Sheet-metal shops that fold large panels need a six-axis industrial robot arm to feed their press brakes. Two people now lift each sheet off a low stack, hold it at the bed, follow it up as it folds, turn it over and stack the part. The sheets measure up to 2500 x 1250 mm and weigh up to 40 kg; the gripper takes up the rest of the payload.

The robot is bolted to the floor in front of the press. It works in oil mist, scale and dust, in two shifts, and must serve stacks on any side of it, also behind. Existing grippers must fit, with 6 bar air and six 24 V signals brought to the wrist. The controller stands in its own cabinet.

The maker is a machine builder with a general machine shop. The volume does not carry hardened moulds or press dies, and the robots are put together by hand with a crane.

| Need | Target or limit |
|---|---|
| Volume | 200 a year |
| Payload | 80 kg, its centre up to 200 mm beyond the tool face |
| Reach, turning axis to wrist centre | 2565 mm |
| Working zone | full circle round the base |
| Low pick | tool face looking down, 300 mm above the floor, 2 m out |
| Speed | three main axes at least 95°/s, three wrist axes at least 175°/s |
| Repeatability | ±0.05 mm |
| Runaway of a main axis at full speed and load | stopped before links collide; damaged stop parts may be renewed |
| Mass, without cabinet | at most 850 kg |
| Fixed base on the floor | within 850 x 750 mm |
| Protection | IP54 |
| Supply | 400 V, three-phase |
| Tool face | ISO 9409-1-100-6-M8 |

The designer's answer:

**Where the lift goes**

The load case that sizes the arm is the plain one: everything stretched level with 80 kg at the end. The tool face will lie 213 mm beyond the wrist centre, and the load's centre 200 mm beyond that, so the load hangs 2978 mm from the turning axis J1. If the shoulder J2 stood on that axis, the load alone would ask 785 N x 2.978 m = 2340 N m of it. I put the shoulder 500 mm forward. That offset counts toward reach but is no lever on J2, and the load's share falls to 785 x 2.478 = 1945 N m. The J1 reducer bears the whole as a tilting moment, which a large bearing does without using power.

The remaining 2065 mm has to be split between lower arm and forearm. Two equal links of 1032 mm would fold up closer. But the elbow drive, a 40 kg reducer and a 16 kg motor, would then hang 0.42 m further out and cost J2 another 230 N m. I choose 610 and 1455 mm. The price is a dead zone: with the elbow at its limit the wrist centre comes no nearer than about 930 mm to the shoulder. A press feeder works out in front, so I accept that.

I estimate the links' own share at J2 at 1980 N m, which makes about 3930 in all. A 31.8 N m servo on a 167:1 reducer gives 31.8 x 167 x 0.85 = 4500 N m. So I leave out a balance cylinder, which would need eyes on both castings. J3 needs 785 x 1.868 = 1466 N m for the load and about 850 for the links, 2320 in all. Its 21.5 N m motor at 135:1 gives 2450. That is the thinnest margin in the arm.

**Gears that do not wander**

At 2778 mm, one arc minute of lost motion is 0.8 mm at the tool face. An ordinary planetary gearbox is out. Every axis gets a two-stage cycloidal reducer whose own main bearings are the joint, and a servo motor with a spring brake and an absolute encoder. The J1 unit, 440 mm across its flange, bears 20 000 N m of tilt; the arm asks about 6000 at rest and 13 000 at J2's peak torque.

**Three motors at the wrist, and cables through the middle**

The wrist motors could sit behind the elbow and drive through nested shafts. That would take some 150 N m off J2, but fill the forearm with shafts and add gear meshes to each wrist axis. I put the motors at their joints, and the forearm stays a hollow casting, 116 mm wide at its waist with a 14 mm wall, which carries the cables.

One 80-frame motor, 4 N m, serves all three wrist axes. With J5 bent square, the load asks 785 x 0.413 = 324 N m of J4 or J5, and the head about 18 more. J4 gives 385 through a spur pair and a 53:1 reducer, J5 gives 410 through a toothed belt and 76:1. J6 drives directly at 63:1 and gives 210 N m, enough for the full load 268 mm off its axis.

J1, J4 and J5 carry cables along their axes, so their motors stand aside: 155 mm at J1, 61.5 at J4, and 224.5 at J5, where a belt spans the distance. Steel tubes with bores of 60, 34 and 23 mm line the three joints and keep grease from the cables. J2 has no such hole, because its motor is on the axis; there the harness hangs in a sleeved loop on the far side of the neck.

**Stopping a runaway**

A full circle with no dead sector means that J1 must turn past 180° each way, which a fixed stop cannot allow. A steel dog therefore slides 56 mm each way on two rods. The turret's striker pushes it along and meets the solid end at about 185.8°, just past the 185° range.

Rubber pads of the size that fits take a few hundred joules at best. The stretched arm, with its load 200 mm beyond the face, brings about 3470 J on J1, and the drive pushes on with up to 1890 more. So the stops are steel that crushes once and is renewed: a pair of 94 mm sleeves on the J1 rods, 94 kN over 66 mm or 6200 J, and turned cups on J2 and J3. Sleeves of 74 mm would crush over 52 mm and take 4900 J, some 1% less than arm and drive bring on that way. Cast lugs, and at J3's forward end the forearm's own flank, meet the cups 0.1 to 0.2° past the range. J4 to J6 have limits in the control only.

**Castings, bar and sheet for 200 a year**

Welded links would need many fitted plates round each reducer seat, and die casting needs dies that this volume does not carry. I use sand castings with 1.2° of draft and 3 mm of stock on machined faces. Base, turret and lower arm are ductile iron, as they carry the crushable stops and their mass lies near the shoulder. From the forearm outward the castings are aluminium A356; iron of the same walls would weigh 2.6 times as much. Round adapters are turned from bar. Flat covers and brackets are laser-cut, and only the connector box is folded. A pilot centres each main joint and a diamond dowel clocks it.

Motors, reducers, bearings, seals, belt, pulleys, cable clamps and connectors are bought. The harness comes as a tested loom, with the connector box behind the base already on it.

**Build and service**

The base gets its cable tube and stop dog, then the turret is lowered on with the J1 reducer inside and bolted from under the deck. The J2 drive, lower arm, forearm, J4 drive and the wrist body with its J5 drive follow. The loom is drawn in from the base with every clamp open; then head, J6 drive and covers go on. The J4 motor draws back 50 mm with its pinion and lifts out under its own cover, with no joint opened. The J1 reducer is the bad case: its carrier screws are reached only from below, so the robot has to leave the floor.

**Against the brief**

The model that follows does not yet have the changes asked for under Runaway. They hold up its release, because a load could fall.

- Payload: met at J2, J4 and J5, to be tested at J3. J2 asks 3930 of 4500 N m, J3 2320 of 2450, J4 342 of 385, J5 342 of 410. These ratings assume 85% efficiency. At 78% J3 gives only about 2260 and falls short for slow, steady lifts, so its heating is to be tested. If it runs too hot, J3 needs a higher ratio: 150:1 would give about 2520 at 78%, and still 120°/s.
- Reach: met, 500 + 610 + 1455 = 2565 mm.
- Full circle: met, ±185°.
- Low pick: met. At 2 m the forearm slopes 18° down and J5 bends 72° of its 130°.
- Speed: met, 114, 108 and 133°/s on the main axes, 255, 197 and 285°/s at the wrist.
- Repeatability: to be tested.
- Two shifts: life not shown. That of reducers, belt and loom has to be worked out over the feeder's cycle before release.
- Runaway: missed on J2 and J3 in the worst case. J1's sleeves take 6200 J of the 5360 asked, about 16% in hand, which is to be proved by crushing a pair. With the load 200 mm beyond the face, the cups of J2 and J3 have little in hand. I estimate that J2's forward stop tilts its main bearings beyond their rating, and that J3's forward stop overloads the wrist's bearings and, with J4 at 90°, can break the head: it brings about 6.5 kN m there, some 300 MPa in A356. After any runaway the reducers are inspected and the castings checked for cracks, besides renewing the crushed parts. J2 and J3 need longer, softer cups, proved by crushing too and worked out to stop the arm with its drive still pushing, yet keep the bearings within their rating and the head below its yield point; they cost some degrees of range and widen the dead zone.
- Mass: met, 730 kg.
- Base: met, 740 x 640 mm, without plugged cables. At 13 000 N m the most loaded M20 anchor pulls about 8 kN.
- IP54: to be tested. Motors, reducers, belt and connector box are sealed. The hollow links round the harness are only covered, so dust will get in there. Should it harm cables or plugs, those covers must get gaskets, and the openings where the harness enters must get seals.
- Supply: met, 400 V, with one 6 mm air hose and six 24 V signals led to the wrist.
- Tool face: met. Screw circle, dowel, 63 mm recess and 125 mm rim are those of ISO 9409-1-100-6-M8; with a wider rim, grippers that centre on the outside would not fit. The zero hole in the rim is only 5 mm deep, as at 8 mm its tip would cut 1.3 mm into a tool thread.
- Volume: sand patterns, jigs and standard stock suit 200 a year; not costed.

design.py (build123d, millimetres) builds the pieces and their assembly, and ends with product, the parts list, where each made piece names the folder of its shop programs. Its other words: bodies: what moves as one, the first standing still; joins: how the copies of a body hold; joints: a tree, each at 0 in the pose drawn; stops: copies that meet at the end of a range; couples: gears, screws, belts and cables; followers: pushed along until they touch; cables: drawn only; order: each copy with the way it comes from, and how far; show: about six seconds of the product at work; stands: false if it is held, hung or bolted down; mounted: what a wall, door or bench holds; pushed: stays until it is moved on; yearly: how many are made in a year; spec: the ratings, loads, sizes and flows of such a product; drives: what moves each axis; tools: tool points with their payload; tolerances: datums, sizes and fits that matter, by piece. Part 1 of 5:

FILE: design.py
"""Six-axis sheet-bending robot: 80 kg payload, 2565 mm reach."""
import functools
import math
from bisect import bisect
from itertools import accumulate
from types import SimpleNamespace as Sizes
from typing import NamedTuple

from build123d import *


# ---------------------------------------------------------------- axes and pose
SHOULDER_OUT, SHOULDER_UP = 500, 356
LOWER_LENGTH, FORE_LENGTH, FORE_ASIDE, HEAD_LENGTH = 610, 1455, 70, 213
J2_POSE, J3_POSE, J5_POSE = -47, -12.3, 40  # from upright, from square, from straight; positive is forward and down


def facing(origin, z, x=None):
    """A frame at origin whose z points the given way."""
    return Location(Plane(origin, x_dir=x or ((1, 0, 0) if abs(z[0]) < 0.9 else (0, 1, 0)), z_dir=z))


UP, DOWN, AHEAD, BACK, LEFT, RIGHT = (0, 0, 1), (0, 0, -1), (1, 0, 0), (-1, 0, 0), (0, 1, 0), (0, -1, 0)
FLIP = Rot(180, 0, 0)
ON_FLOOR = (Align.CENTER, Align.CENTER, Align.MIN)

# Each link's frame has x along the link and z along its pitch axis, toward the lower arm's outer face.
SHOULDER = facing((-SHOULDER_OUT, 0, SHOULDER_UP), RIGHT)
LOWER = SHOULDER * Rot(0, 0, 90 + J2_POSE)
FORE = LOWER * Pos(LOWER_LENGTH, 0, FORE_ASIDE) * Rot(0, 0, 90 + J3_POSE)
WRIST = FORE * Pos(FORE_LENGTH, 0, 0)
HEAD = WRIST * Rot(0, 0, J5_POSE)

# ---------------------------------------------------------------- shop sizes
STOCK = 3  # on the machined faces of castings
DRAFT_ANGLE = 1.2
DRAFT = math.tan(math.radians(DRAFT_ANGLE))
LEAD_IN = 0.5
SEAL_ANGLE = 20  # of the longer lead-in over which a seal or a cable passes
SEAL_SLOPE = math.tan(math.radians(SEAL_ANGLE))
PLAY, LINK_PLAY = 0.04, 0.1  # off the diameter of a pilot in its H7 bore: where it centres a gear, and where it only joins two pieces of a link
PITCH = {3: 0.5, 4: 0.7, 5: 0.8, 6: 1, 8: 1.25, 10: 1.5, 12: 1.75, 16: 2, 20: 2.5}
CLEAR = {3: 3.4, 4: 4.5, 5: 5.5, 6: 6.6, 8: 9, 10: 11, 12: 13.5, 16: 17.5, 20: 22}
CAP_HEAD = {4: 7, 5: 8.5, 6: 10, 8: 13, 10: 16, 12: 18, 16: 24}
CLOSE = {6: 6.4, 8: 8.4, 12: 12.5}  # under a bonded seal, whose lip must be carried all round
COUNTERBORE = {5: 10, 6: 11, 8: 15, 12: 20}
BUTTON_HEAD = {3: (5.7, 1.65, 2), 4: (7.6, 2.2, 2.5), 5: (9.5, 2.75, 3), 6: (10.5, 3.3, 4)}  # across, high, key
HEX_KEY = {4: 3, 5: 4, 6: 5, 8: 6, 10: 8, 12: 10, 16: 14}
WASHER_M8 = (8.4, 16, 1.6)
# A pilot centres every bolted joint of the arm, and a diamond dowel clocks it. The shank is pressed into a hole reamed under size, and the head slips into the F7 hole of the other piece
# The head's two lands stand across the radius, so that its distance from the pilot may be off by 0.24, 0.18 and 0.15, from the large size to the small.
LARGE_DOWEL = Sizes(d=10, length=30, lead=2, out=12, press=0.03, head=9.9, land=2.2)
WRIST_DOWEL = Sizes(d=6, length=16, lead=1.2, out=6, press=0.02, head=5.92, land=1.5)
SMALL_DOWEL = Sizes(d=4, length=12, lead=0.63, out=4, press=0.02, head=3.92, land=1.2)
DIAMOND_FLANK = 30  # from the line through the lands
SHANK_OVER = 0.01  # an m6 shank stands this much over its size
SLIP = 0.02
ZERO_PIN = 6  # every axis has reamed holes that line up at its zero, for the pins of the mastering gauge
GREASE_PLUG, DRAIN_PLUG = Sizes(d=10, pitch=1, length=8, key=5), Sizes(d=18, pitch=1.5, length=10, key=8)  # DIN 906


def around(circle, angles):
    return [(circle / 2 * math.cos(math.radians(a)), circle / 2 * math.sin(math.radians(a))) for a in angles]


def polar(radius, angle):
    return around(2 * radius, [angle])[0]


def bolt_circle(circle, count, start=0):
    return around(circle, [start + 360 * k / count for k in range(count)])


def clusters(circle, count, step):
    """Three groups of holes, between a reducer's three cranks."""
    return around(circle, [middle + step * (k - (count - 1) / 2) for middle in (60, 180, 300) for k in range(count)])


def corners(x, y, middle=0):
    return [(middle + x, y), (middle - x, y), (middle - x, -y), (middle + x, -y)]


def shifted(points, by):
    return [(x + by[0], y + by[1]) for x, y in points]


def mirrored(points):
    """The same holes, seen from the other side."""
    return [(x, -y) for x, y in points]


# ---------------------------------------------------------------- cycloidal reducers
# z runs from the carrier's output face inward: the case begins at nose, its flange lies from front to back, it ends at tail, and the planet gears at length.
# face_seal is the O-ring, bore and cord, that keeps the grease of its centre hole from the carrier's screws. Cables pass through J1, J4 and J5; the first two seat a ball bearing for their input in the carrier.
# J1 bears a tilting moment of 20000 N m; the arm asks 6000 at rest and 13000 at J2's peak torque.
BEARING_6818, BEARING_6810, BEARING_3908 = (90, 115, 13), (50, 65, 7), (40, 62, 17)
R1 = Sizes(joint="J1", flange=440, pilot=376, carrier=330, nose=10, front=40, back=76, tail=104, length=124, hole=108, crank=100, gear=112, ratio=36, rated=3100, kg=80,
           screw=12, circle=bolt_circle(410, 24, 7.5), bolts={16: clusters(286, 5, 15)}, face_seal=(124, 3), dowel=LARGE_DOWEL, case_pin=(205, 0), carrier_pin=(143, 0), bearing=BEARING_6818)
R2 = Sizes(joint="J2", flange=325, pilot=284, carrier=250, nose=8, front=40, back=80, tail=112, length=132, hole=46, crank=72, gear=32, ratio=167, rated=4900, kg=54,
           screw=12, circle=bolt_circle(305, 24, 7.5), bolts={12: clusters(218, 5, 14), 16: clusters(166, 2, 22)}, face_seal=(56, 3), dowel=LARGE_DOWEL, case_pin=(152.5, 0), carrier_pin=(109, 0), bearing=None)
R3 = Sizes(joint="J3", flange=295, pilot=255, carrier=222, nose=8, front=36, back=72, tail=102, length=122, hole=36, crank=62, gear=28, ratio=135, rated=3720, kg=40,
           screw=12, circle=bolt_circle(276, 24, 7.5), bolts={12: clusters(194, 5, 15)}, face_seal=(56, 3), dowel=LARGE_DOWEL, case_pin=(138, 0), carrier_pin=polar(97, 120), bearing=None)
R4 = Sizes(joint="J4", flange=216, pilot=176, carrier=150, nose=6, front=6, back=65, tail=75, length=88, hole=60, crank=53, gear=56, ratio=53, rated=490, kg=14.6,
           screw=8, circle=bolt_circle(196, 12, 15), bolts={8: clusters(126, 3, 22)}, face_seal=(70, 2), dowel=WRIST_DOWEL, case_pin=polar(98, 300), carrier_pin=polar(63, 23), bearing=BEARING_6810)
R5 = Sizes(joint="J5", flange=159, pilot=136, carrier=118, nose=4, front=16, back=32, tail=46, length=57, hole=32, crank=36, gear=38, ratio=76, rated=410, kg=5.8,
           screw=6, circle=bolt_circle(148, 16, 11.25), bolts={8: clusters(88, 3, 25)}, face_seal=(48, 2), dowel=WRIST_DOWEL, case_pin=(74, 0), carrier_pin=polar(52, 120), bearing=None)
R6 = Sizes(joint="J6", flange=133, pilot=113, carrier=94, nose=4, front=28, back=42, tail=52, length=62, hole=20, crank=26, gear=16, ratio=63, rated=245, kg=3.8,
           screw=5, circle=bolt_circle(123, 16, 11.25), bolts={6: clusters(78, 3, 20)}, face_seal=(30, 2), dowel=SMALL_DOWEL, case_pin=(61.5, 0), carrier_pin=(40, 0), bearing=None)
J4_SCREW_SINK = 20  # the J4 case screws lie deep in the ring
O_RING_SQUEEZE = 0.24

# ---------------------------------------------------------------- servo motors: z = 0 is the mounting face, the shaft points to +z, the plugs to +x
# Inside, core and rotor are the diameters of the laminations, stack their length, and vents the circle and size of the holes that lighten the rotor
# At its rated torque each of the two large motors asks under 16 kPa of its air gap, which a shut frame bears for long.
MAIN_MOTOR = Sizes(name="Main motor", frame=180, corner=118, pilot=114.3, circle=200, screw=12, flange=18, body=190, cap=112, cap_length=48, shaft=35, reach=62, key=(10, 8, 50), key_depth=5, end_screw=12,
                   core=162, rotor=110, stack=106, vents=(68, 20), plug=36, kg=27, rating="AC servo motor, 180 frame, 400 V 16 A 5 kW 31.8 N m, to 3000 rpm, IP65, 24 V brake, absolute encoder")
ELBOW_MOTOR = Sizes(name="Elbow motor", frame=130, corner=83, pilot=110, circle=145, screw=8, flange=14, body=205, cap=86, cap_length=42, shaft=24, reach=55, key=(8, 7, 40), key_depth=4, end_screw=8,
                    core=116, rotor=80, stack=134, vents=(49, 15), plug=30, kg=16, rating="AC servo motor, 130 frame, 400 V 4.5 kW 21.5 N m, to 3000 rpm, IP65, 24 V brake, absolute encoder")
WRIST_MOTOR = Sizes(name="Wrist motor", frame=80, corner=52, pilot=70, circle=90, screw=6, flange=8, body=130, cap=56, cap_length=30, shaft=19, reach=35, key=(6, 6, 25), key_depth=3.5, end_screw=6,
                    core=67, rotor=40, stack=68, vents=None, plug=11, kg=3.9, rating="AC servo motor, 80 frame, 400 V 1.25 kW 4 N m at 3000 rpm, to 5000 rpm, IP65, 24 V brake of 5 N m, absolute encoder")
SPIGOT, SHAFT_SHOULDER = 3, 4  # of every motor, above its mounting face

# ---------------------------------------------------------------- spur stages, belt, seals and bearings
J1_GEARS = Sizes(module=2.5, pinion=23, wheel=101, low=276, width=25, bore=96, hub=128, web=(282, 294), screw=8, circle=bolt_circle(112, 6))
J4_GEARS = Sizes(module=1.5, pinion=26, wheel=56, low=901, width=12, bore=52, hub=78, web=(901, 913), screw=5, circle=bolt_circle(66, 6))
J1_CENTRES, J4_CENTRES = (g.module * (g.pinion + g.wheel) / 2 for g in (J1_GEARS, J4_GEARS))
BACKLASH = 0.12
# The J1 pinion runs in a needle bearing NK 65/25 just above its teeth, bored in one set-up with the motor's pilot. Of 2150 N on the teeth at peak torque, it takes 3200 and the motor 1050.
NEEDLE_BEARING, NEEDLE_DEPTH, NEEDLE_PRESS = (65, 78, 25), 76, 0.04  # pressed down onto a shoulder, in a P7 bore; the pinion's step shuts it in from above
J1_JOURNAL = NEEDLE_BEARING[0] - 0.02  # ground h6 under size, so that the needles keep their play in the pressed ring
# The outer bearing of each hollow input floats in its bore, against a wave washer that takes up 0.5 either way.
J1_WAVE = Sizes(outer=114.5, inner=104, thick=0.7, waves=5, free=4.5, fitted=2, newtons=200)
J4_WAVE = Sizes(outer=64.5, inner=57.5, thick=0.5, waves=4, free=3, fitted=1.5, newtons=70)
# A bonded seal under each gear's end screw keeps the grease from the motor's shaft; by thread
END_SEALS = {12: Sizes(bore=12.7, web=14.6, outer=18, thick=1.5, lip=0.22), 8: Sizes(bore=8.7, web=10.6, outer=14, thick=1, lip=0.15), 6: Sizes(bore=6.7, web=8.25, outer=11, thick=1, lip=0.15)}
BELT_PITCH, BELT_TEETH, BELT_WIDTH, MOTOR_TEETH, DRIVEN_TEETH = 5, 129, 15, 30, 48
MOTOR_R, DRIVEN_R = (teeth * BELT_PITCH / (2 * math.pi) for teeth in (MOTOR_TEETH, DRIVEN_TEETH))
BELT_STRAND = BELT_PITCH * (BELT_TEETH - (MOTOR_TEETH + DRIVEN_TEETH) / 2) / 2
BELT_CENTRES = round(BELT_STRAND - (DRIVEN_R - MOTOR_R) ** 2 / (2 * BELT_STRAND), 1)
PULLEY_HUB, PULLEY_FLANGE, PULLEY_FACE = 8, 1.5, 17
SEAL_70, SEAL_50, SEAL_45, SEAL_40, SEAL_TUBE, SEAL_30 = (70, 90, 10), (50, 72, 8), (45, 55, 7), (40, 62, 7), (40, 52, 7), (30, 47, 7)  # lip seals: shaft, bore, width
J5_SEAL, J5_TUBE_SEAL = (45, 55, 4), (28, 35, 4)
BORE_CLIP, SHAFT_CLIP = Sizes(groove=65, slot=2.15, edge=4.5, thick=2), Sizes(groove=37.5, slot=1.85, thick=1.75)  # DIN 472 for a bore of 62, DIN 471 for a shaft of 40
# A cable tube's end is tapered as DIN 3760 asks for its lip seal; a mouth that has no bush is flared.
J1_TUBE = Sizes(outer=70, inner=60, seat=72, seat_length=27, collar=79, thick=6, length=229, taper=5.5, flare=0)
J4_TUBE = Sizes(outer=40, inner=34, seat=42, seat_length=18, collar=49, thick=4, length=171, taper=4.5, flare=6)
J5_TUBE = Sizes(outer=28, inner=23, seat=30, seat_length=6.5, collar=33, thick=2, length=129, taper=4, flare=4)
J5_TUBE_TRACK = 10  # hardened behind the taper, where the lip of the input shaft's seal runs
PRESS, BEARING_PRESS = 0.09, 0.01  # on the diameter of a pressed seat; a bearing is tight on its shaft only, and its outer ring slides into an H7 bore
GASKET, GASKET_FITTED = 2, 1.6  # under the belt cover and the hatch

# ---------------------------------------------------------------- clamps and bushes of the harness
# It is clamped on both sides of each joint up to J5. A clamp has the bore of the packed bundle, and its screws squeeze the liner 2 mm further.
BUNDLES = {"base": (38, (0, 0)), "lower arm": (30, (5, -4)), "forearm": (23, (7.5, -1.5)), "wrist": (20, (9, 0))}  # the link that it reaches: diameter, and middle among the cables' lanes
CLAMP_BAND, CLAMP_STUD = (3, 14), (10, 12)
BASE_CLAMP_R, BASE_CLAMP_ANGLE, BASE_CLAMP_REACH = 218, 15, 47
TURRET_CLAMP_AT, TURRET_CLAMP_REACH, TURRET_LEDGE = (-225, 130, 310), 55, (36, 24, 146)
ARM_CLAMP_AT, ARM_CLAMP_ANGLE, ARM_POST, ARM_CLAMP_REACH = (340, -40), -25, 150, 36
FORE_CLAMP_X, FORE_CLAMP_REACH, WRIST_CLAMP_X, WRIST_CLAMP_REACH = 124, 36, -348, 45
ARM_PORT, ARM_PORT_D = (350, -94), 40  # J3's cables enter the lower arm's inner face
J1_BUSH, J4_BUSH, J5_BUSH, ARM_BUSH, WRIST_BUSH = 50, 26, 16, 18, 13  # bores; the last two grip their pair of cables
# J6's cables pass the cheek's floor between the strands of the belt, and rise through the J5 tube into a slot under their motor, where a padded strap holds them.
WRIST_PORT, WRIST_PORT_X, HEAD_SLOT, HEAD_SLOT_FLOOR = 24, -138, (88, 18), -52
STRAP_X, STRAP, STRAP_SCREWS, STRAP_PAD = -58, (12, 84, 3), [(0, -36), (0, 36)], (12, 3)

# ---------------------------------------------------------------- base
FOOT_X, FOOT_Y, FOOT_CORNER, FOOT_LOW, FOOT_TOP = 520, 640, 25, 4, 38
FOOT_PAD, FOOT_PADS = (130, 76), corners(190, 278)
ANCHORS, ANCHOR_FACE, FLOOR_DOWELS = corners(226, 284) + corners(160, 284), 36, [(100, 296), (-100, -296)]  # M20 anchors
LIFTING_EYES = corners(215, 243)  # threads for four eye bolts DIN 580 M20, round the robot's centre of mass
BASE_DRUM = [(0, FOOT_LOW), (298, FOOT_LOW), (297, 44), (294, 51), (286, 54), (240, 55), (232, 63), (223, 140), (218, 153), (0, 153)]
BASE_CONE = [(210, 50), (270, 50), (254, 66), (224, 140), (210, 146)]  # behind the ribs
BASE_ROOM = [(0, -10), (262, -10), (260, 22), (252, 30), (226, 31), (214, 42), (205, 104), (195, 114), (0, 114)]
BASE_RIB, BASE_RIB_THICK, BASE_RIB_ANGLES = [(210, 48), (294, 48), (236, 138), (210, 142)], 20, (120, 150, 180, 210, 240)
DECK_TOP, DECK_LOW, J1_FACE = 150, 117, 144
TUNNEL_END, TUNNEL_WIDE, TUNNEL_TOP, TUNNEL_MIDDLE, TUNNEL_WINDOW = 340, 308, 123, 63, (236, 78)
J1_DRAIN_AT, J1_DRAIN_R = (135, 223, (DECK_LOW + J1_FACE) / 2), 48  # between two ribs, and on into the carrier's centre hole
# The J1 stop: a dog slides on two rods. In a runaway it crushes a pair of steel sleeves, 94 kN over 66 mm or 6200 J, which are then renewed
# The stretched arm brings 3470 J with its rotor and its load 200 mm beyond the face, and the drive's peak torque adds up to 1890 J on the way.
STOP_X, STOP_Z, STOP_ROD, STOP_RODS, STOP_TRACK = 287, 133, 28, (-24, 24), 110
STOP_CHEEK, STOP_INSIDE, STOP_OUTSIDE, ROD_LOCK = (96, 153), 185, 215, 6
STOP_BUFFER, DOG_TRAVEL, DOG_LONG, DOG_NOSE, DOG_TOP = Sizes(outer=33.7, wall=2.6, length=94), 56, 90, (50, 24), 170  # the dog's nose rises past the drum's edge, to overlap the striker
CUSHION = Sizes(bore=27.5, outer=34, thick=2)  # stretched on the rod before each sleeve: it cushions the thrown dog, and keeps the sleeve at its cheek
DOG_WIDE = 2 * (STOP_INSIDE - STOP_BUFFER.length - CUSHION.thick - DOG_TRAVEL)

# ---------------------------------------------------------------- connector box; its frame has x across, y up and z out of the panel
BOX_WIDE, BOX_HIGH, BOX_POST, BOX_SHEET, BOX_GASKET, BOX_SQUEEZE = 298, 114, 75, 2.5, 4, 0.7
BOX_DEEP = BOX_POST + BOX_SHEET - BOX_GASKET + BOX_SQUEEZE
BOX_POSTS = corners(135, 40)
HATCH_AT, HATCH, HATCH_WINDOW, HATCH_SCREWS = (-56, 0), (140, 100), (116, 80), corners(64, 44)
SOCKETS, SOCKET_WINDOW, SOCKET_FLANGE, SOCKET_SCREWS, SOCKET_LEVERS = [(46, 0), (106, 0)], (34, 66), (43, 93), corners(16, 41.5), 57  # size 10B housings
AIR_INLET, AIR_HOSE, HOSE_PASS, EARTH_AT, HATCH_SHEET, CLINCH_HOLE = (-136, 0), 6, (-108, 0), (-133, -14), 3, 5.4
# The cables of the harness: diameter, socket, and place on the socket
LEADS = {"J1 power": (14, 0, (6, 23)), "J2 power": (14, 0, (-6, 8)), "J3 power": (12, 0, (7, -7)), "J4 power": (7, 0, (-8, -8)), "J5 power": (7, 0, (7, -19)), "J6 power": (7, 0, (-7, -20)),
         "J1 encoder": (6, 1, (6, 24)), "J2 encoder": (6, 1, (-6, 16)), "J3 encoder": (6, 1, (6, 8)), "J4 encoder": (6, 1, (-6, 0)), "J5 encoder": (6, 1, (6, -8)), "J6 encoder": (6, 1, (-6, -16)),
         "tool signals": (6, 1, (6, -24))}
BOARD, BOARD_AT, BOARD_POSTS, BOARD_LIFT, BOARD_THICK = (76, 58), (16, 10), corners(33.5, 24.5), 8, 1.6
BATTERY, BATTERY_AT, BATTERY_SCREWS = (54, 17, 30), (16, -30.5), [(34, 0), (-34, 0)]
# The brake release, on the outside of the hatch: a selector picks one axis, and its brake is open while the flush button is held
SELECTOR_AT, SELECTOR_STEP, SELECTOR_WAYS, SELECTOR_TICKS, TICK = (-38, 19), 30, 7, (12, 16), 0.3
SELECTOR = Sizes(bush=10, flat=9.2, bush_length=8, body=26, depth=14.5, shaft=6, nut=14, knob=20, knob_high=14)
RELEASE_AT, RELEASE = (-38, -20), Sizes(barrel=22, head=25, head_high=2.2, button=17, travel=3, thread=16, depth=30, nut=25)

# ---------------------------------------------------------------- turret
DRUM_R, DRUM_LOW, DRUM_TOP, DRUM_EDGE = 236, 156, 287, 24
NECK_R, NECK_TAPER, NECK_HALF, NECK_FRONT, NECK_WALL = 188, 20, 72, -470, 13
NECK_LEAN = [(DRUM_LOW - 10, 0), (DRUM_TOP + 6, 0), (400, 36), (530, 39)]  # height, and how far the sides have come in
NECK_TOP = [(200, 322), (110, 325), (16, 344), (-84, 386), (-151, 408), (-300, 452), (-480, 515)]
NECK_LOW = [(-480, 200), (-345, 196), (-236, 173), (-170, 160), (200, 160)]
NECK_HOLE, NECK_HOLE_AT, NECK_WINDOW, NECK_WINDOW_AT = 64, (-264, 238), (110, 56), (-225, 367)
NECK_TROUGH = (-190, -30, 100)  # the harness dives through it into the hollow neck, under the swing of the elbow and of the arm's cable clamp
NECK_PAD_AT, NECK_PAD, PAD_SCREW = (-94, -149, 347), (72, 30), 8  # nearly flush, for the leaning arm to pass
NECK_PAD_HOLES, SMALL_PAD_AT, SMALL_PAD_HOLES = [(-20, 0), (20, 0)], (-216, -126, 238), [(0, -19), (0, 19)]
NECK_THREADS = [(-161, 43), (-141, 78)]  # on the neck's leaning side, for a user's bracket
HOUSING_R, HOUSING_BAND, HOUSING_FACE, J2_FACE, J2_MOTOR_FACE = 175, 46, 76, 110, -95
HOUSING = [(0, HOUSING_FACE + STOCK), (HOUSING_R - 4, HOUSING_FACE + STOCK), (HOUSING_R - 3, HOUSING_BAND + 1), (HOUSING_R - 1, HOUSING_BAND), (HOUSING_R, 0),
           (168, -22), (146, -60), (120, J2_MOTOR_FACE - STOCK), (0, J2_MOTOR_FACE - STOCK)]
J1_PAD_TOP, J1_PAD, J1_PAD_THICK, TOWER_R, ROOF, WELL_TOP, WELL_R = 425, 184, 16, 72, 306, 352, 70
ZERO_LUG, ZERO_LUG_Z = (292, 50, 30), 210
STRIKER_R, STRIKER_WIDE, STRIKER_BEAM = 294, 30, (190, DOG_TOP + 4)  # it runs into the drum, and a beam spreads its blow across the neck's floor
J1_ZERO_X, J2_ZERO_ANGLE, J2_ZERO_LUG = 282, 138, (180, 16, 22)

# ---------------------------------------------------------------- stops of J2 and J3: a cast lug meets the rim of a steel crush cup, just beyond each end of the range
J2_RANGE, J3_RANGE, OVERRUN = (-67, 150), (-190, 66), 0.2
# A cup holds the arm when it is lowered with a brake released. In a runaway at full speed and load its wall folds outward, and it is then renewed
J2_BUFFER, J3_BUFFER = Sizes(outer=44, bore=36.5, length=27), Sizes(outer=36, bore=30, length=24)
BUFFER_FLOOR, BUFFER_SCREW = 5, (4, 12)
# A lug's axis on its link, where its face is struck (along, aside, z), and its tip, width and height. J2's forward lug is the block on the arm's hub; its buffer stands in its path, clear of the folded forearm
J2_FORWARD = Sizes(angle=47, face=(200, 45, 165), tip=230, wide=70, z=(144, 190))
J2_REAR = Sizes(angle=0, face=(213, -32, 116), tip=238, wide=64, z=(90, 150))  # on the inner face
J3_REAR = Sizes(angle=-36, face=(204, -38, 50), tip=223, wide=76, z=(-20, 69))
# The posts of J2's buffers: at each z, how far a post reaches before and behind its seat. The forward one is buttressed on both sides
J2_FORWARD_POST, J2_REAR_POST = [(-44, 24, 70), (0, 62, 80), (72, 60, 77), (134, 0, 56), (187, 0, 34)], [(0, 0, 72), (76, 0, 69), (143, 0, 38)]
J2_POST_CLEAR, J2_POST_SLANT = 184, 30  # from the J2 axis; and the angle at which the front buttress runs into the housing
NECK_THICK, NECK_THICK_TO = 25, -228  # the near half of the neck, under both posts
J3_BLOCK, J3_WEB = ((36, 20), (48, 62)), (14, 150, 192)  # behind J3's rear buffer: a block that thickens to its root, and a web inside the arm under it
J3_FORWARD = Sizes(face=(410, 76, 28), swing=10, tilt=11, boss=(48, 66), low=82)  # the forearm's own flank meets this buffer, whose boss leans on the shoulder hub and J2's rear lug
BULKHEAD, BULKHEAD_WINDOW, BULKHEAD_WINDOW_Z = 20, (84, 76), -16  # across the forearm, behind that flank

# ---------------------------------------------------------------- lower arm
ARM_HUB_R, ARM_ELBOW_R, ARM_SIDE_R = 175, 152, 1800
ARM_SKIRT, ARM_INNER, ARM_PARTING, ARM_WALL = 78, 146, 158, 12
COVER_LEAN, COVER_MIDDLE, COVER_D, COVER_SHEET, COVER_SCREWS = 15, 207, 330, 4, bolt_circle(312, 6, 30)
ARM_CROWN, ARM_FLAT = [(172, 253), (290, 263), (400, 254), (466, 244)], 244
BEVEL_X, BEVEL_R, BEVEL_HALF, BEVEL_Z = 335, 450, 102, 262
SHOULDER_POCKET, SHOULDER_WEB, ELBOW_POCKET, ELBOW_WEB = 288, 140, 242, 184
J3_FACE, J3_MOTOR_FACE, J3_BOSS = 154, 226, 166
PLATE_D, PLATE_SINK, PLATE_WINDOW, PLATE_SCREWS = 282, 3, 136, around(262, (-70, -25, 25, 70))
PLATE_NOTCH = (24, 28)
ARM_PAD_X, ARM_PAD_TOP, ARM_PAD, ARM_PAD_HOLES = 256, 272, (72, 30), [(0, -21), (0, 21)]
J2_ZERO_Z, J3_DRAIN_Z = 95, (J3_FACE + ELBOW_WEB) / 2

# ---------------------------------------------------------------- forearm; rows: x, half width, far side, near side, fullness (near, far), wall
# The waist leaves J3's forward buffer room to fold. Its wall, and that round the access windows, bears this stop
FORE_ROWS = [(20, 166, -74, 66, (6, 3), 12), (90, 156, -80, 67, (5, 2.8), 12), (180, 134, -86, 68, (3.6, 2.6), 12), (280, 107, -90, 69, (3.2, 2.6), 12), (380, 84, -93, 70, (3.2, 2.8), 13),
             (480, 67, -94, 70, (3.3, 3), 14), (560, 58, -94, 70, (3.6, 3.3), 14), (650, 64, -92, 72, (2.9, 2.7), 15), (755, 78, -84, 78, (2.1, 2.1), 22),
             (810, 85, -86, 85, (2, 2), 24), (870, 96, -96, 96, (2, 2), 17), (929, 110, -110, 110, (2, 2), 15)]
FORE_END, FORE_FLANGE, FORE_RIM, FORE_RECESS = 926, 24, 70, 320
FORE_HUB = [(0, FORE_RIM + STOCK), (174, FORE_RIM + STOCK), (176, 0), (171, -25), (159, -52), (140, -82), (132, -88), (0, -88)]
FORE_CUP = [(0, -60), (112, -60), (122, -100), (0, -100)]  # cable cup in the far side
J3_ZERO_ANGLE, J3_ZERO_R, J3_ZERO_Z = 63, 174, 5  # a pin on the hub, which touches the gauge's pin when J3 is at zero
BULGE_HALF, BULGE_TOP, BULGE_FROM, BULGE_KNEE, BULGE_TAIL, BULGE_WALL = 58, -120, 640, 700, 42, 13
BULGE_ROOM = BULGE_HALF - BULGE_WALL
BULGE_SCREWS = [(x, y) for x in (720, 815, 910) for y in (-51.5, 51.5)] + [(BULGE_FROM + 7, 0)]
FORE_BORE, FORE_END_SCREWS, FORE_END_PIN = 168, around(196, (0, 30, 60, 90, 120, 150, 180, 210, 330)), polar(98, 98)
ACCESS_FROM, ACCESS_TO, ACCESS_LOW, ACCESS_SEAT, SPINE_HALF, ACCESS_GAP = 765, 873, -48, (73.5, 90.5), 13, 1
ACCESS_SCREWS, ACCESS_LUG, ACCESS_WINDOW = [(791, 70), (848, 79)], 8, (76, 72)
J4_MOTOR_FACE, J4_WALL_FACE, RING_BACK, GEAR_CASE_D = 872, 892, 956, 228
J4_FACE = RING_BACK + R4.back
GUARD_LIP = (16, 12)  # the thin front of the bow, wide and high
GUARD_R, GUARD_X, GUARD_SPAN, GUARD_FOOT, GUARD_SEAT, GUARD_SCREWS = (111, 134), (964, 990), 90, 56, 112, [(0, -16), (0, 16)]
RIM_MIDDLE = (FORE_END + RING_BACK) / 2
POINTER_R, POINTER, POINTER_SCREWS = 121, (18, 25, 40), [(0, -8), (0, 8)]

# ---------------------------------------------------------------- wrist, about the J5 axis
ADAPTER_NECK, ADAPTER_STEP, WRIST_FLANGE_D, WRIST_FACE, WRIST_FLANGE, WRIST_PILOT = 184, -420, 216, -400, 20, 150
WRIST_SCREWS, WRIST_PIN = around(195, (-28, -15, 15, 45, 75, 105, 135, 165, 195, 208)), (0, -97.5)  # none under the cheek, where no driver reaches
WRIST_ROWS = [(-390, 86, -86, 86, (2, 2), 14), (-362, 85, -84, 83, (2, 2), 13), (-330, 78, -78, 70, (2.4, 2.3), 12), (-295, 74, -76, 54, (3.6, 2.8), 12), (-265, 73, -80, 49, (3.8, 3.2), 12),
              (-235, 68, -80, 44, (3.8, 3.2), 12)]
WRIST_HALF, CHEEK_R, WRIST_TOP, WRIST_EDGE, WRIST_FRONT, WRIST_SWEEP = 79, 88, 53, 20, -205, 72
CHEEK_INNER, CHEEK_OUTER, CHEEK_FLOOR, CHEEK_WALL = -72, -148, -131, 14
WRIST_ROOM_HALF, WRIST_ROOM_R, WRIST_ROOM_Z, WRIST_ROOM_FRONT = 52, 66, (-113, 39), -106
WRIST_PLATE_X, WRIST_PLATE_Z, WRIST_PLATE, WRIST_OPENING = -262, 56, (58, 110), (34, 86)
WRIST_PLATE_SCREWS, WRIST_SHEET = corners(23, 49), 4
TOOL_SOCKET_AT, SPARE_PORTS, WRIST_AIR_AT = (-2, 14), [(10, -30), (-10, -30)], (22, 4)
WRIST_BOSS_X, WRIST_BOSS = -322, (18, 97)
THROAT_AT, THROAT_COVER, THROAT_WINDOW, THROAT_SCREWS = (-340, 0, -86), (62, 88, 3), (44, 64), corners(24, 38)  # a window on the far side, for fingers and key at the wrist's cable clamp
J5_FACE, J5_PLATE_SEAT, J5_PLATE, J5_PLATE_SCREWS, J5_SLOT = -60, -127, (126, 6), corners(15, 52), 4
J5_BOSS, J5_BOSS_TOP, BELT_MIDDLE = 78, -147, -157
J5_BEARING_LOW = J5_BOSS_TOP + BORE_CLIP.edge + BORE_CLIP.slot
J5_ZERO_ANGLE, J5_ZERO_Z = 260, (-122, -52)  # in cheek and head
BELT_COVER_TOP, BELT_DISH_R, BELT_COVER_FLANGE, BELT_COVER_R = -204, (44, 52), 5, (75, 81)
BELT_COVER_SCREWS = [(x, s * y) for x, y in ((-185, 70), (-70, 74), (49, 59)) for s in (-1, 1)] + [(-295.5, 0)]
HOOD_HALF, HOOD_TOP, HOOD_FRONT, HOOD_TOE, HOOD_LEG, HOOD_WALL, HOOD_EDGE, HOOD_CORNER = 70, 47, -142, -88, -66, 4.5, 9, 32
HOOD_RIB, HOOD_RIB_THICK, HOOD_RIB_Y = [(-144, -68), (-118, -68), (-144, -6)], 7, 24
HOOD_TOE_SCREWS, HOOD_FRONT_SCREWS, HOOD_SINK = [(-98, -46), (-98, 46)], [(-58, 14), (58, 14)], 20

# ---------------------------------------------------------------- head and tool flange
HEAD_HUB_R, HEAD_SKIRT, HEAD_FLOOR, HEAD_TAIL, HEAD_BACK, HEAD_FRONT, HEAD_HALF, HEAD_SWEEP = 76, -69, -44, -100, 85, 125, 57, 68
HEAD_GUSSET, HEAD_GUSSET_Y = [(7, -46), (7, -36), (70, 46), (88, 46), (88, -46)], (42, 49)  # on each side of the J6 motor, from the carrier's screws to the top of the nose
HEAD_FOOT_Y, HEAD_FOOT_TOP, HEAD_FOOT_END = 29, -24, 66  # each gusset spreads inward to the floor, in the motor's notched corner and short of its screws
HEAD_POCKET, HEAD_POCKET_AT = (20, 3), (68, -42)  # in each side wall
HEAD_SINK = (17, 6)  # for the carrier's screws and their washers
HEAD_ROWS = [(HEAD_BACK, 62, -62, 61, (3.6, 3), 0), (105, 65, -65, 64, (2.6, 2.4), 0), (HEAD_FRONT + STOCK, 70, -70, 70, (2, 2), 0)]
HEAD_BORE, J6_RING_D, J6_FACE = 108, 142, 190
HEAD_COVER_TOP, HEAD_COVER_WALL, HEAD_COVER_TAPER, HEAD_COVER_EDGE, HEAD_COVER_EAR, HEAD_COVER_SCREWS = 58, 4, 3, 7, 6, corners(18, 64, -12)
SPOT_FACE = (11, 1.5)  # under a button head M5 on a casting: across, and the stock that it takes
HEAD_PAD_X, HEAD_PAD_Z, HEAD_PAD_SCREWS = 98, 66, [(0, -25), (0, 25)]
BRACKET_AIR_AT, BRACKET_TIES = (-30, 0), corners(6, 7, -58)
AIR_BLOCK, AIR_PORTS, AIR_SCREWS = (16, 48, 18), (-15, 15), [(0, -5), (0, 5)]
TOOL_NECK = (112, 6)
TOOL_FLANGE_D, TOOL_RECESS, TOOL_THREADS, TOOL_DOWEL = 125, (63, 6), bolt_circle(100, 6, 30), (50, 0)  # ISO 9409-1-100-6-M8


# ================================================================ features that the machines cut
class Seat(NamedTuple):
    """A round face at z = 0 with bores (diameter, depth) below it; the cut begins at rise. sealed is the bore that an O-ring enters, and the length of its lead-in."""
    name: str
    at: Location
    face: float = 0
    bores: tuple = ()
    rise: float = 2 * STOCK
    sealed: tuple = (0, 0)


class Flat(NamedTuple):
    """A face at z = 0, milled over a length and a width."""
    name: str
    at: Location
    length: float
    width: float
    rise: float = 2 * STOCK
    corner: float = 0


class Holes(NamedTuple):
    """Holes from z = 0 down: plain, reamed, tapped to a depth, or with a flat sink (diameter, depth)."""
    name: str
    at: Location
    points: list
    d: float
    depth: float
    thread: float = 0
    pitch: float = 0
    sink: tuple = ()
    reamed: bool = False
    rise: float = 0

    @property
    def drill(self):
        return round(self.d - self.pitch + 0.001, 1)


def tapped(name, at, points, d, thread, rise=0):
    return Holes(name, at, points, d, thread + 3 * PITCH[d], thread, PITCH[d], rise=rise)


def grease_port(at, depth, plug=GREASE_PLUG):
    """Each reducer has an inlet behind its planet gears and an outlet at its carrier's face, so that new grease drives the old through discs and bearings."""
    return Holes("grease port", at, [(0, 0)], plug.d, depth, plug.length + 2 * plug.pitch, plug.pitch, rise=2)


def dowel_hole(at, point, dowel, slip=False):
    return Holes("dowel", at, [point], dowel.d + (SLIP if slip else -dowel.press), (dowel.out if slip else dowel.length - dowel.out) + 1, reamed=True)


def zero_hole(at, depth=8):
    return Holes("zero hole", at, [(0, 0)], ZERO_PIN, depth, reamed=True, rise=1)


def stud_hole(name, at, stud):
    return tapped(name, at, [(0, 0)], stud[0], stud[1] + 2 * PITCH[stud[0]])


def turned(profile):
    """The solid of a profile of (radius, z) points."""
    with BuildPart() as solid:
        with BuildSketch(Plane.XZ):
            Polygon(*profile, align=None)
        revolve(axis=Axis.Z)
    return solid.part


def lead_ins(seat):
    """For each bore of a seat, whether its mouth lies in a machined face and is chamfered."""
    tops, wider = [0, *(depth for _, depth in seat.bores)], [seat.face, *(d for d, _ in seat.bores)]
    return [outer - d >= 8 and depth - top >= 3 for (d, depth), top, outer in zip(seat.bores, tops, wider)]


def cutters(features):
    """The metal that the features take away."""
    solids = []
    for f in features:
        if isinstance(f, Flat):
            outline = Face.make_rect(f.length, f.width)
            solids.append(f.at * Solid.extrude(outline.fillet_2d(f.corner, outline.vertices()) if f.corner else outline, (0, 0, f.rise)))
        elif isinstance(f, Seat):
            profile, z = [(0, f.rise), *([(f.face / 2, f.rise), (f.face / 2, 0)] if f.face else [])], 0 if f.face else f.rise
            for (d, depth), lead in zip(f.bores, lead_ins(f)):
                wide, long = (SEAL_SLOPE * f.sealed[1], f.sealed[1]) if d == f.sealed[0] else (LEAD_IN, LEAD_IN)
                profile += [(d / 2 + wide, z), (d / 2, z - long)] if lead else [(d / 2, z)]
                profile.append((d / 2, z := -depth))
            solids.append(f.at * turned([*profile, (0, z)]))
        else:
            r = f.drill / 2
            mouth = [(f.sink[0] / 2, f.rise), (f.sink[0] / 2, -f.sink[1]), (f.d / 2, -f.sink[1])] if f.sink else [(f.d / 2, f.rise)]
            thread = [(f.d / 2, -f.thread), (r, -f.thread)] if f.thread else []
            hole = turned([(0, f.rise), *mouth, *thread, (r, -f.depth), (0, -f.depth - 0.6 * r)])
            solids += [f.at * Pos(x, y) * hole for x, y in f.points]
    return solids


def motor_seat(name, at, motor, face, seal, *beyond):
    """Face, pilot bore, seal bore, the bores beyond it, and screw holes for a motor."""
    pilot = SPIGOT + 2
    return [Seat(name, at, face, ((motor.pilot, pilot), (seal[1], pilot + seal[2] + 1), *beyond)),
            tapped("motor screws", at, bolt_circle(motor.circle, 4, 45), motor.screw, 2 * motor.screw + 1)]


def case_cord(reducer):
    return 3 if reducer.pilot > 200 else 1.5


def case_lead_in(reducer):
    """The bore for a case's pilot, and the length of a lead-in whose mouth is wider than the case's O-ring."""
    return reducer.pilot, math.ceil(case_cord(reducer))


def seal_recess(reducer, face=0):
    """Diameter and depth of the recess for the O-ring under a carrier, whose seat lies face deep."""
    bore, cord = reducer.face_seal
    return bore + 2 * cord, face + round(cord * (1 - O_RING_SQUEEZE), 1)


def carrier_holes(at, reducer, depth, sink=0, across=0):
    return [Holes("carrier screws", at, points, CLEAR[d], depth + 2, sink=(across or COUNTERBORE[d], sink) if sink else ()) for d, points in reducer.bolts.items()]


def case_holes(at, reducer, thread):
    return [tapped(f"{reducer.joint} case screws", at, reducer.circle, reducer.screw, thread), dowel_hole(at, reducer.case_pin, reducer.dowel)]


def carrier_dowel_hole(at, reducer):
    return dowel_hole(at, reducer.carrier_pin, reducer.dowel)


def at_points(at, points, z=0):
    return [at * Pos(x, y, z) for x, y in points]


def radial(angle, radius, z):
    """A frame on a cylinder about z, looking outward, with x along the cylinder."""
    return Rot(0, 0, angle) * facing((radius, 0, z), AHEAD, UP)


# ================================================================ drafted and sculpted bodies
def stepped(outline, levels):
    """A body through outline(inset) at each (z, inset)."""
    with BuildPart() as solid:
        loft([Pos(0, 0, z) * outline(inset) for z, inset in levels], ruled=True)
    return solid.part

def drafted(outline, low, high, parting=0):
    """A prism from low to high that narrows away from the parting."""
    heights = sorted({low, high, min(max(parting, low), high)})
    nearest = min(abs(z - parting) for z in heights)
    return stepped(outline, [(z, (abs(z - parting) - nearest) * DRAFT) for z in heights])


def rounded_box(length, width, corner):
    def outline(inset):
        with BuildSketch() as sketch:
            RectangleRounded(length - 2 * inset, width - 2 * inset, max(corner - inset, 0.5))
        return sketch.sketch
    return outline


def two_rounds(x0, r0, x1, r1):
    """Two circles on the x axis and their tangents."""
    def outline(inset):
        s = (r0 - r1) / (x1 - x0)
        c, a, b = math.sqrt(1 - s * s), r0 - inset, r1 - inset
        with BuildSketch() as sketch:
            with BuildLine():
                ThreePointArc((x0 + a * s, a * c), (x0 - a, 0), (x0 + a * s, -a * c))
                Line((x0 + a * s, -a * c), (x1 + b * s, -b * c))
                ThreePointArc((x1 + b * s, -b * c), (x1 + b, 0), (x1 + b * s, b * c))
                Line((x1 + b * s, b * c), (x0 + a * s, a * c))
            make_face()
        return sketch.sketch
    return outline


def lug(stop, root, parting):
    """The lug of a stop, from its root to its tip."""
    along, aside, z = stop.face
    face = aside + math.copysign(DRAFT * abs(z - min(max(parting, stop.z[0]), stop.z[1])), aside)
    return Rot(0, 0, stop.angle) * Pos((root + stop.tip) / 2, face - math.copysign(stop.wide / 2, aside)) * drafted(rounded_box(stop.tip - root, stop.wide, 3), *stop.z, parting)


def buffer_seat(stop, angle, buffer, lean):
    """Where a buffer stands whose top the lug meets, with its link turned to this angle. The seat is as cast, and leans with the draft."""
    along, aside, z = stop.face
    way_out = math.copysign(1, aside)
    return Rot(0, 0, 90 + angle + stop.angle) * facing((along, aside + way_out * buffer.length, z), (0, -way_out, lean * DRAFT))


def swept_corner(x, z, radius, way=1, reach=400):
    """All that lies beyond x (the given way) and above z, with a round corner between the two."""
    with BuildPart() as solid:
        with BuildSketch(Plane.XZ) as side:
            Polygon((x, z), (x + way * reach, z), (x + way * reach, z + reach), (x, z + reach), align=None)
            fillet(side.vertices().sort_by_distance((x, z, 0))[0], radius)
        extrude(amount=reach / 2, both=True)
    return solid.part


def section(x, half, low, high, above, below):
    """A link's outline at x: widest at z = 0, from where both halves lean in by the draft. Fullness 2 is an ellipse, 6 nearly square."""
    edges = []
    for height, power in ((high, above), (low, below)):
        lean = 1.3 * DRAFT * abs(height)
        turns = [k * math.pi / 400 for k in range(401)]
        rise = [abs(math.sin(t)) ** (2 / power) if 0 < k < 400 else 0 for k, t in enumerate(turns)]
        fine = [Vector(x, (half - lean * r) * math.copysign(abs(math.cos(t)) ** (2 / power), math.cos(t)), height * r) for t, r in zip(turns, rise)]
        run = [0, *accumulate((b - a).length for a, b in zip(fine, fine[1:]))]
        spots = [(bisect(run, s := run[-1] * k / 12) - 1, s) for k in range(1, 12)]
        points = [fine[0], *(fine[i] + (fine[i + 1] - fine[i]) * ((s - run[i]) / (run[i + 1] - run[i])) for i, s in spots), fine[-1]]
        ways = [Vector(0, -lean, way * height).normalized() * (run[-1] / 12) for way in (1, -1)]
        edges.append(Edge.make_spline(points, ways, parameters=list(range(13)), scale=False))
    return Wire(edges)


def sculpted(rows, count, inside=False):
    """A smooth link through its rows, or the room inside its wall, lofted through count evenly spaced sections."""
    rows = [(x, half - wall * inside, low + wall * inside, high - wall * inside, *full) for x, half, low, high, full, wall in rows]
    rates = [[(v - u) / (b[0] - a[0]) for u, v in zip(a, b)] for a, b in zip(rows, rows[1:])]
    slopes = [rates[0], *([2 * p * q / (p + q) if p * q > 0 else 0 for p, q in zip(a, b)] for a, b in zip(rates, rates[1:])), rates[-1]]
    sections = []
    for i in range(count):
        x = rows[0][0] + (rows[-1][0] - rows[0][0]) * i / (count - 1)
        k = min(bisect([r[0] for r in rows], x), len(rows) - 1) - 1
        h = rows[k + 1][0] - rows[k][0]
        t = (x - rows[k][0]) / h
        sections.append(section(*((1 + 2 * t) * (1 - t) ** 2 * a + t * (1 - t) ** 2 * h * p + t * t * (3 - 2 * t) * b + t * t * (t - 1) * h * q
                                  for a, b, p, q in zip(rows[k], rows[k + 1], slopes[k], slopes[k + 1]))))
    return Solid.make_loft(sections)


def casting(skin, rooms, features):
    """A casting as it leaves the machines: its skin, less its cored rooms, less what is cut."""
    with BuildPart() as piece:
        add(skin)
        for room in rooms:
            add(room, mode=Mode.SUBTRACT)
        for feature in features:
            add(cutters([feature]), mode=Mode.SUBTRACT)
    return piece.part


# ================================================================ base
BOX = facing((TUNNEL_END + BOX_POST + BOX_SHEET, 0, TUNNEL_MIDDLE), AHEAD)
TUNNEL_MOUTH = facing((TUNNEL_END, 0, TUNNEL_MIDDLE), AHEAD)
DECK_UNDERSIDE = facing((0, 0, DECK_LOW), DOWN)
BASE_CLAMP = Rot(0, 0, BASE_CLAMP_ANGLE) * facing((BASE_CLAMP_R, 0, TUNNEL_MIDDLE + TUNNEL_WINDOW[1] / 2), DOWN)
J1_DRAIN = radial(*J1_DRAIN_AT)
ROD_LOCKS = [(STOP_X + x, (STOP_INSIDE + STOP_OUTSIDE) / 2) for x in STOP_RODS]


@functools.cache
def base_skin():
    with BuildPart() as skin:
        # foot plate, with a pad under each corner
        add(drafted(rounded_box(FOOT_X, FOOT_Y, FOOT_CORNER), FOOT_LOW, FOOT_TOP, FOOT_LOW))
        fillet(skin.edges().group_by(Axis.Z)[-1], 5)
        with Locations(*FOOT_PADS):
            add(drafted(rounded_box(*FOOT_PAD, 20), -STOCK, FOOT_LOW, FOOT_LOW))
        # drum: a cone behind, ribs in front
        add(turned(BASE_DRUM))
        with BuildSketch(Plane.XZ.rotated((0, 0, BASE_RIB_ANGLES[-1]))):
            Polygon(*BASE_CONE, align=None)
        revolve(axis=Axis.Z, revolution_arc=360 - BASE_RIB_ANGLES[-1] + BASE_RIB_ANGLES[0])
        with BuildPart(mode=Mode.PRIVATE) as rib:
            with BuildSketch(Plane.XZ):
                Polygon(*BASE_RIB, align=None)
            extrude(amount=BASE_RIB_THICK, both=True)
            with Locations((250, 0)):
                add(drafted(rounded_box(120, BASE_RIB_THICK, 5), 40, DECK_TOP), mode=Mode.INTERSECT)
        for angle in BASE_RIB_ANGLES:
            add(rib.part, rotation=(0, 0, angle))
        # cable tunnel, with a buttress on each side that carries a cheek of the J1 stop
        end = TUNNEL_END + STOCK + 2
        with Locations((end - 100, 0)):
            add(drafted(rounded_box(200, TUNNEL_WIDE, 4), FOOT_LOW, TUNNEL_TOP, FOOT_LOW))
        inner, outer = TUNNEL_WIDE / 2 - 8, STOP_OUTSIDE + (STOP_Z - FOOT_LOW) * DRAFT
        for low, high, side in [(*span, side) for span in ((inner, STOP_TRACK), (STOP_INSIDE - 2 * STOCK, STOP_CHEEK[1])) for side in (-1, 1)]:
            with Locations((STOP_X, side * (low + outer) / 2)):
                add(drafted(rounded_box(STOP_CHEEK[0], outer - low, 8), FOOT_LOW, high, FOOT_LOW))
    return skin.part


@functools.cache
def base_rooms():
    with BuildPart() as tunnel:
        with BuildSketch(TUNNEL_MOUTH * Pos(0, 0, 4 * STOCK)):
            RectangleRounded(*TUNNEL_WINDOW, 12)
        extrude(amount=-200)
    return turned(BASE_ROOM), tunnel.part


def base_features():
    top, face, track = Pos(0, 0, DECK_TOP), Pos(0, 0, J1_FACE), Pos(STOP_X, 0, STOP_TRACK)
    return [*(Flat("foot pad", Pos(x, y) * FLIP, FOOT_PAD[0] + 4, FOOT_PAD[1] + 4) for x, y in FOOT_PADS),
            Seat("underside of the deck", DECK_UNDERSIDE, 0, ((R1.carrier - 8, 0),)),
            Seat("J1 carrier seat", top, 450, ((R1.carrier, DECK_TOP - J1_FACE), seal_recess(R1, DECK_TOP - J1_FACE), (J1_TUBE.seat, DECK_TOP - DECK_LOW + 2))),
            *(Seat("anchor face", Pos(x, y, ANCHOR_FACE), 0, ((42, 0),)) for x, y in ANCHORS),
            *(Flat("stop cheek", track * Pos(0, side * (STOP_INSIDE - 16)), STOP_CHEEK[0] + 20, 32, STOP_CHEEK[1] - STOP_TRACK + 1, 10) for side in (-1, 1)),
            Flat("track of the stop dog", track, STOP_CHEEK[0], 2 * STOP_INSIDE - 8, TUNNEL_TOP - STOP_TRACK + 1, 10),
            Flat("connector box face", TUNNEL_MOUTH, TUNNEL_WIDE + 10, TUNNEL_TOP + 4, 3 * STOCK),
            *carrier_holes(face, R1, J1_FACE - DECK_LOW), carrier_dowel_hole(face, R1), zero_hole(Pos(J1_ZERO_X, 0, STOP_TRACK), 5),
            grease_port(J1_DRAIN, J1_DRAIN_AT[1] - J1_DRAIN_R, DRAIN_PLUG), Holes("grease way", face, [polar(J1_DRAIN_R, J1_DRAIN_AT[0])], 8, J1_FACE - J1_DRAIN_AT[2]),
            Holes("anchor bolts", Pos(0, 0, ANCHOR_FACE), ANCHORS, CLEAR[20], ANCHOR_FACE + 2),
            Holes("floor dowels", Pos(0, 0, FOOT_TOP), FLOOR_DOWELS, 16, FOOT_TOP + 4, reamed=True),
            tapped("lifting eyes", Pos(0, 0, FOOT_TOP), LIFTING_EYES, 20, FOOT_TOP + 5),
            *(Holes("stop rods", facing((STOP_X, side * (STOP_OUTSIDE + 1), STOP_Z), (0, side, 0)), [(x, 0) for x in STOP_RODS], STOP_ROD + SLIP, STOP_OUTSIDE - STOP_INSIDE + 4, reamed=True) for side in (1, -1)),
            tapped("rod locks", Pos(0, 0, STOP_CHEEK[1]), ROD_LOCKS, ROD_LOCK, ROD_LOCK + 2),
            tapped("box posts and earth", TUNNEL_MOUTH, [*BOX_POSTS, EARTH_AT], 6, 14), stud_hole("cable clamp", BASE_CLAMP, CLAMP_STUD)]


def make_base():
    return casting(base_skin(), base_rooms(), base_features())


# ================================================================ turret; the J1 motor's tower stands on the far side
J1_CASE = facing((0, 0, J1_FACE + R1.back), DOWN)
J1_MOTOR = Pos(0, J1_CENTRES, J1_PAD_TOP) * Rot(0, 0, 180) * FLIP
J2_CASE = SHOULDER * Pos(0, 0, J2_FACE - R2.back)
J2_MOTOR = SHOULDER * Pos(0, 0, J2_MOTOR_FACE) * Rot(0, 0, -90)
J2_BUFFERS = [SHOULDER * buffer_seat(J2_FORWARD, J2_RANGE[1] + OVERRUN, J2_BUFFER, 1), SHOULDER * buffer_seat(J2_REAR, J2_RANGE[0] - OVERRUN, J2_BUFFER, 1)]
NECK_PAD_FRAME, SMALL_PAD_FRAME = (Pos(at) * Rot(0, 0, -NECK_TAPER) * facing((0, 0, 0), RIGHT) for at in (NECK_PAD_AT, SMALL_PAD_AT))
J1_INLET, J2_INLET = Pos(100, 50, 325), SHOULDER * Pos(0, -107, J2_MOTOR_FACE) * FLIP
TURRET_CLAMP = Pos(TURRET_CLAMP_AT) * Rot(-DRAFT_ANGLE, 0, 0) * Rot(0, 0, 90)
NECK_SIDE = Rot(0, 0, -NECK_TAPER) * Pos(0, -NECK_R, NECK_LEAN[1][0]) * Rot(math.degrees(math.atan2(NECK_LEAN[2][0] - NECK_LEAN[1][0], NECK_LEAN[2][1])), 0, 0)
NECK_WINDOW_FRAME = facing((NECK_WINDOW_AT[0], 0, NECK_WINDOW_AT[1]), LEFT, (1, 0, -0.4))


def neck_plan(inset):
    s, c = math.sin(math.radians(NECK_TAPER)), math.cos(math.radians(NECK_TAPER))
    r, half = NECK_R - inset, NECK_HALF - inset
    knee = -(r - half * c) / s
    with BuildSketch() as plan:
        with BuildLine():
            ThreePointArc((-r * s, -r * c), (r, 0), (-r * s, r * c))
            Polyline((-r * s, r * c), (knee, half), (NECK_FRONT, half), (NECK_FRONT, -half), (knee, -half), (-r * s, -r * c))
        make_face()
    return plan.sketch


def neck_side(inset):
    top, low = [(x, z - inset) for x, z in NECK_TOP], [(x, z + inset) for x, z in NECK_LOW]
    with BuildSketch() as side:
        with BuildLine():
            Spline(*top)
            Polyline(top[-1], *low, top[0])
        make_face()
    return side.sketch


def neck(inset):
    """The body that rises from the drum to the shoulder housing."""
    with BuildPart() as solid:
        add(stepped(neck_plan, [(z, inset + lean) for z, lean in NECK_LEAN]))
        add(Plane.XZ * drafted(lambda more: neck_side(inset + more), -NECK_R - 2, NECK_R + 2), mode=Mode.INTERSECT)
    return solid.part


def pad(length, width, depth):
    """A pad with round ends whose face, with its stock, stands above z = 0."""
    return stepped(rounded_box(length + 4, width + 4, width / 2), [(-depth, 0), (STOCK - 1, 2)])


def j2_post(stop, angle, root, levels):
    """What carries a J2 buffer; above the housing it keeps clear of the arm's hub."""
    along, aside, z = stop.face
    side, seat, tip = math.copysign(1, aside), abs(aside) + J2_BUFFER.length - z * DRAFT, along + J2_BUFFER.outer / 2 + 7
    low, rim, high = levels[0][0] - 1, HOUSING_FACE - 4, levels[-1][0] + 1
    with BuildPart() as post:
        loft([Pos((root + tip) / 2, side * (seat + z * DRAFT + (behind - before) / 2), z) * rounded_box(tip - root - 2 * abs(z) * DRAFT, before + behind, 4)(0) for z, before, behind in levels], ruled=True)
        add(Pos(tip, side * seat) * Rot(0, 0, -side * J2_POST_SLANT) * Pos(-200, 0) * drafted(rounded_box(400, 600, 4), low, high), mode=Mode.INTERSECT)
        add(turned([(0, rim), (J2_POST_CLEAR, rim), (J2_POST_CLEAR + (high - rim) * DRAFT, high), (0, high)]), mode=Mode.SUBTRACT)
    return SHOULDER * Rot(0, 0, 90 + angle + stop.angle) * post.part


@functools.cache
def turret_skin():
    with BuildPart() as skin:
        with BuildSketch(Plane.XZ) as drum:
            Polygon((0, DRUM_LOW - STOCK), (DRUM_R, DRUM_LOW - STOCK), (DRUM_R, DRUM_TOP - 1), (0, DRUM_TOP + 7), align=None)
            fillet(drum.vertices().sort_by_distance((DRUM_R, DRUM_TOP, 0))[0], DRUM_EDGE)
        revolve(axis=Axis.Z)
        add(neck(0))
        add(SHOULDER * turned(HOUSING))
        # collar of the cable well, tower and pad of the J1 motor
        add(turned([(0, ROOF), (WELL_R, ROOF), (WELL_R, WELL_TOP + STOCK), (0, WELL_TOP + STOCK)]))
        with Locations((0, J1_CENTRES, DRUM_TOP - DRUM_EDGE)):
            Cylinder(TOWER_R, J1_PAD_TOP - DRUM_TOP + DRUM_EDGE, align=ON_FLOOR)
        with BuildSketch(Plane.XY.offset(J1_PAD_TOP - J1_PAD_THICK)):
            with Locations((0, J1_CENTRES)):
                RectangleRounded(J1_PAD, J1_PAD, 14)
        extrude(amount=J1_PAD_THICK + STOCK)
        with Locations(*[(x, y + J1_CENTRES, J1_PAD_TOP - 36) for x, y in bolt_circle(MAIN_MOTOR.circle - 24, 4, 45)]):
            Cylinder(25, 24, align=ON_FLOOR)
        # zero lug behind, and striker of the J1 stop in front
        add(Pos(ZERO_LUG[0] - 40, 0, ZERO_LUG_Z) * Plane.XZ.location * drafted(rounded_box(80, ZERO_LUG[2], 3), -ZERO_LUG[1] / 2, ZERO_LUG[1] / 2))
        for wide, low in ((STRIKER_WIDE, DRUM_LOW), STRIKER_BEAM):
            add(Pos(36 - STRIKER_R, 0, low + 20) * Plane.XZ.location * drafted(rounded_box(72, 40, 4), -wide / 2, wide / 2))
        # posts of the two J2 buffers, and the zero lug of J2
        add(j2_post(J2_FORWARD, J2_RANGE[1] + OVERRUN, 160, J2_FORWARD_POST))
        add(j2_post(J2_REAR, J2_RANGE[0] - OVERRUN, 184, J2_REAR_POST))
        add(SHOULDER * Rot(0, 0, J2_ZERO_ANGLE) * Pos(J2_ZERO_LUG[0] - 10, 0) * drafted(rounded_box(20, J2_ZERO_LUG[1], 2), 0, J2_ZERO_LUG[2]))
        # ledge for the harness clamp, under the far window
        (x, y, z), (wide, thick, reach) = TURRET_CLAMP_AT, TURRET_LEDGE
        add(facing((x, 0, z + y * DRAFT - thick / 2), LEFT) * drafted(rounded_box(wide, thick, 3), 0, reach))
        # pads for the clamps of a gripper's hoses
        add(NECK_PAD_FRAME * pad(*NECK_PAD, 14))
        add(SMALL_PAD_FRAME * Rot(0, 0, 90) * pad(56, 18, 16))
    return skin.part


@functools.cache
def turret_rooms():
    with BuildPart() as lining:
        with Locations((NECK_THICK_TO, 0, 0)):
            Box(300, 200, 600, align=(Align.MAX, Align.MAX, Align.MIN))
        add(neck(NECK_THICK), mode=Mode.SUBTRACT)
    with BuildPart() as hollow:
        add(neck(NECK_WALL))
        add(lining.part, mode=Mode.SUBTRACT)
        with Locations((-100, 0, 0)):
            Box(400, 500, 1200, align=(Align.MIN, Align.CENTER, Align.CENTER), mode=Mode.SUBTRACT)
        add(turned([(0, 0), (R1.flange / 2, 0), (R1.flange / 2, 266), (150, ROOF + 16), (0, ROOF + 16)]), mode=Mode.SUBTRACT)
        with Locations(SHOULDER):
            Cylinder(HOUSING_R + 4, 400, mode=Mode.SUBTRACT)
    with BuildPart() as ways:
        with Locations(facing((NECK_HOLE_AT[0], 0, NECK_HOLE_AT[1]), RIGHT)):
            Cylinder(NECK_HOLE / 2, 300)
        with BuildSketch(NECK_WINDOW_FRAME):
            SlotOverall(*NECK_WINDOW)
        extrude(amount=150)
        front, back, wide = NECK_TROUGH
        with BuildSketch(Plane.XY.offset(WELL_TOP + 1)):
            with Locations(((front + back) / 2, 0)):
                RectangleRounded(back - front, wide, 16)
        extrude(amount=80)
    with BuildPart() as gears:
        # the skirt round the J1 case, the room of the planet gears and centre wheel, and the pinion's shaft
        low, seat, skirt, pilot, tail = DRUM_LOW - 10, J1_FACE + R1.back - STOCK, R1.flange / 2 + 4, R1.pilot / 2 - STOCK, J1_FACE + R1.tail + 3
        add(turned([(0, low), (skirt, low), (skirt, seat), (pilot, seat), (pilot, tail), (148, tail + 4), (148, J1_FACE + R1.length + 6), (138, ROOF), (0, ROOF)]))
        shoulder, collar, top = NEEDLE_BEARING[1] / 2 - 4, J1_PAD_TOP - NEEDLE_DEPTH + STOCK, J1_PAD_TOP - 24
        with Locations((0, J1_CENTRES)):
            add(turned([(0, tail - 1), (40, tail - 1), (40, ROOF), (shoulder, ROOF + 10), (shoulder, collar), (40, collar), (40, top), (0, top)]))
    return hollow.part, ways.part, gears.part, SHOULDER * turned([(0, 20), (134, 20), (134, -22), (122, -48), (88, -59), (70, -72), (0, -72)])
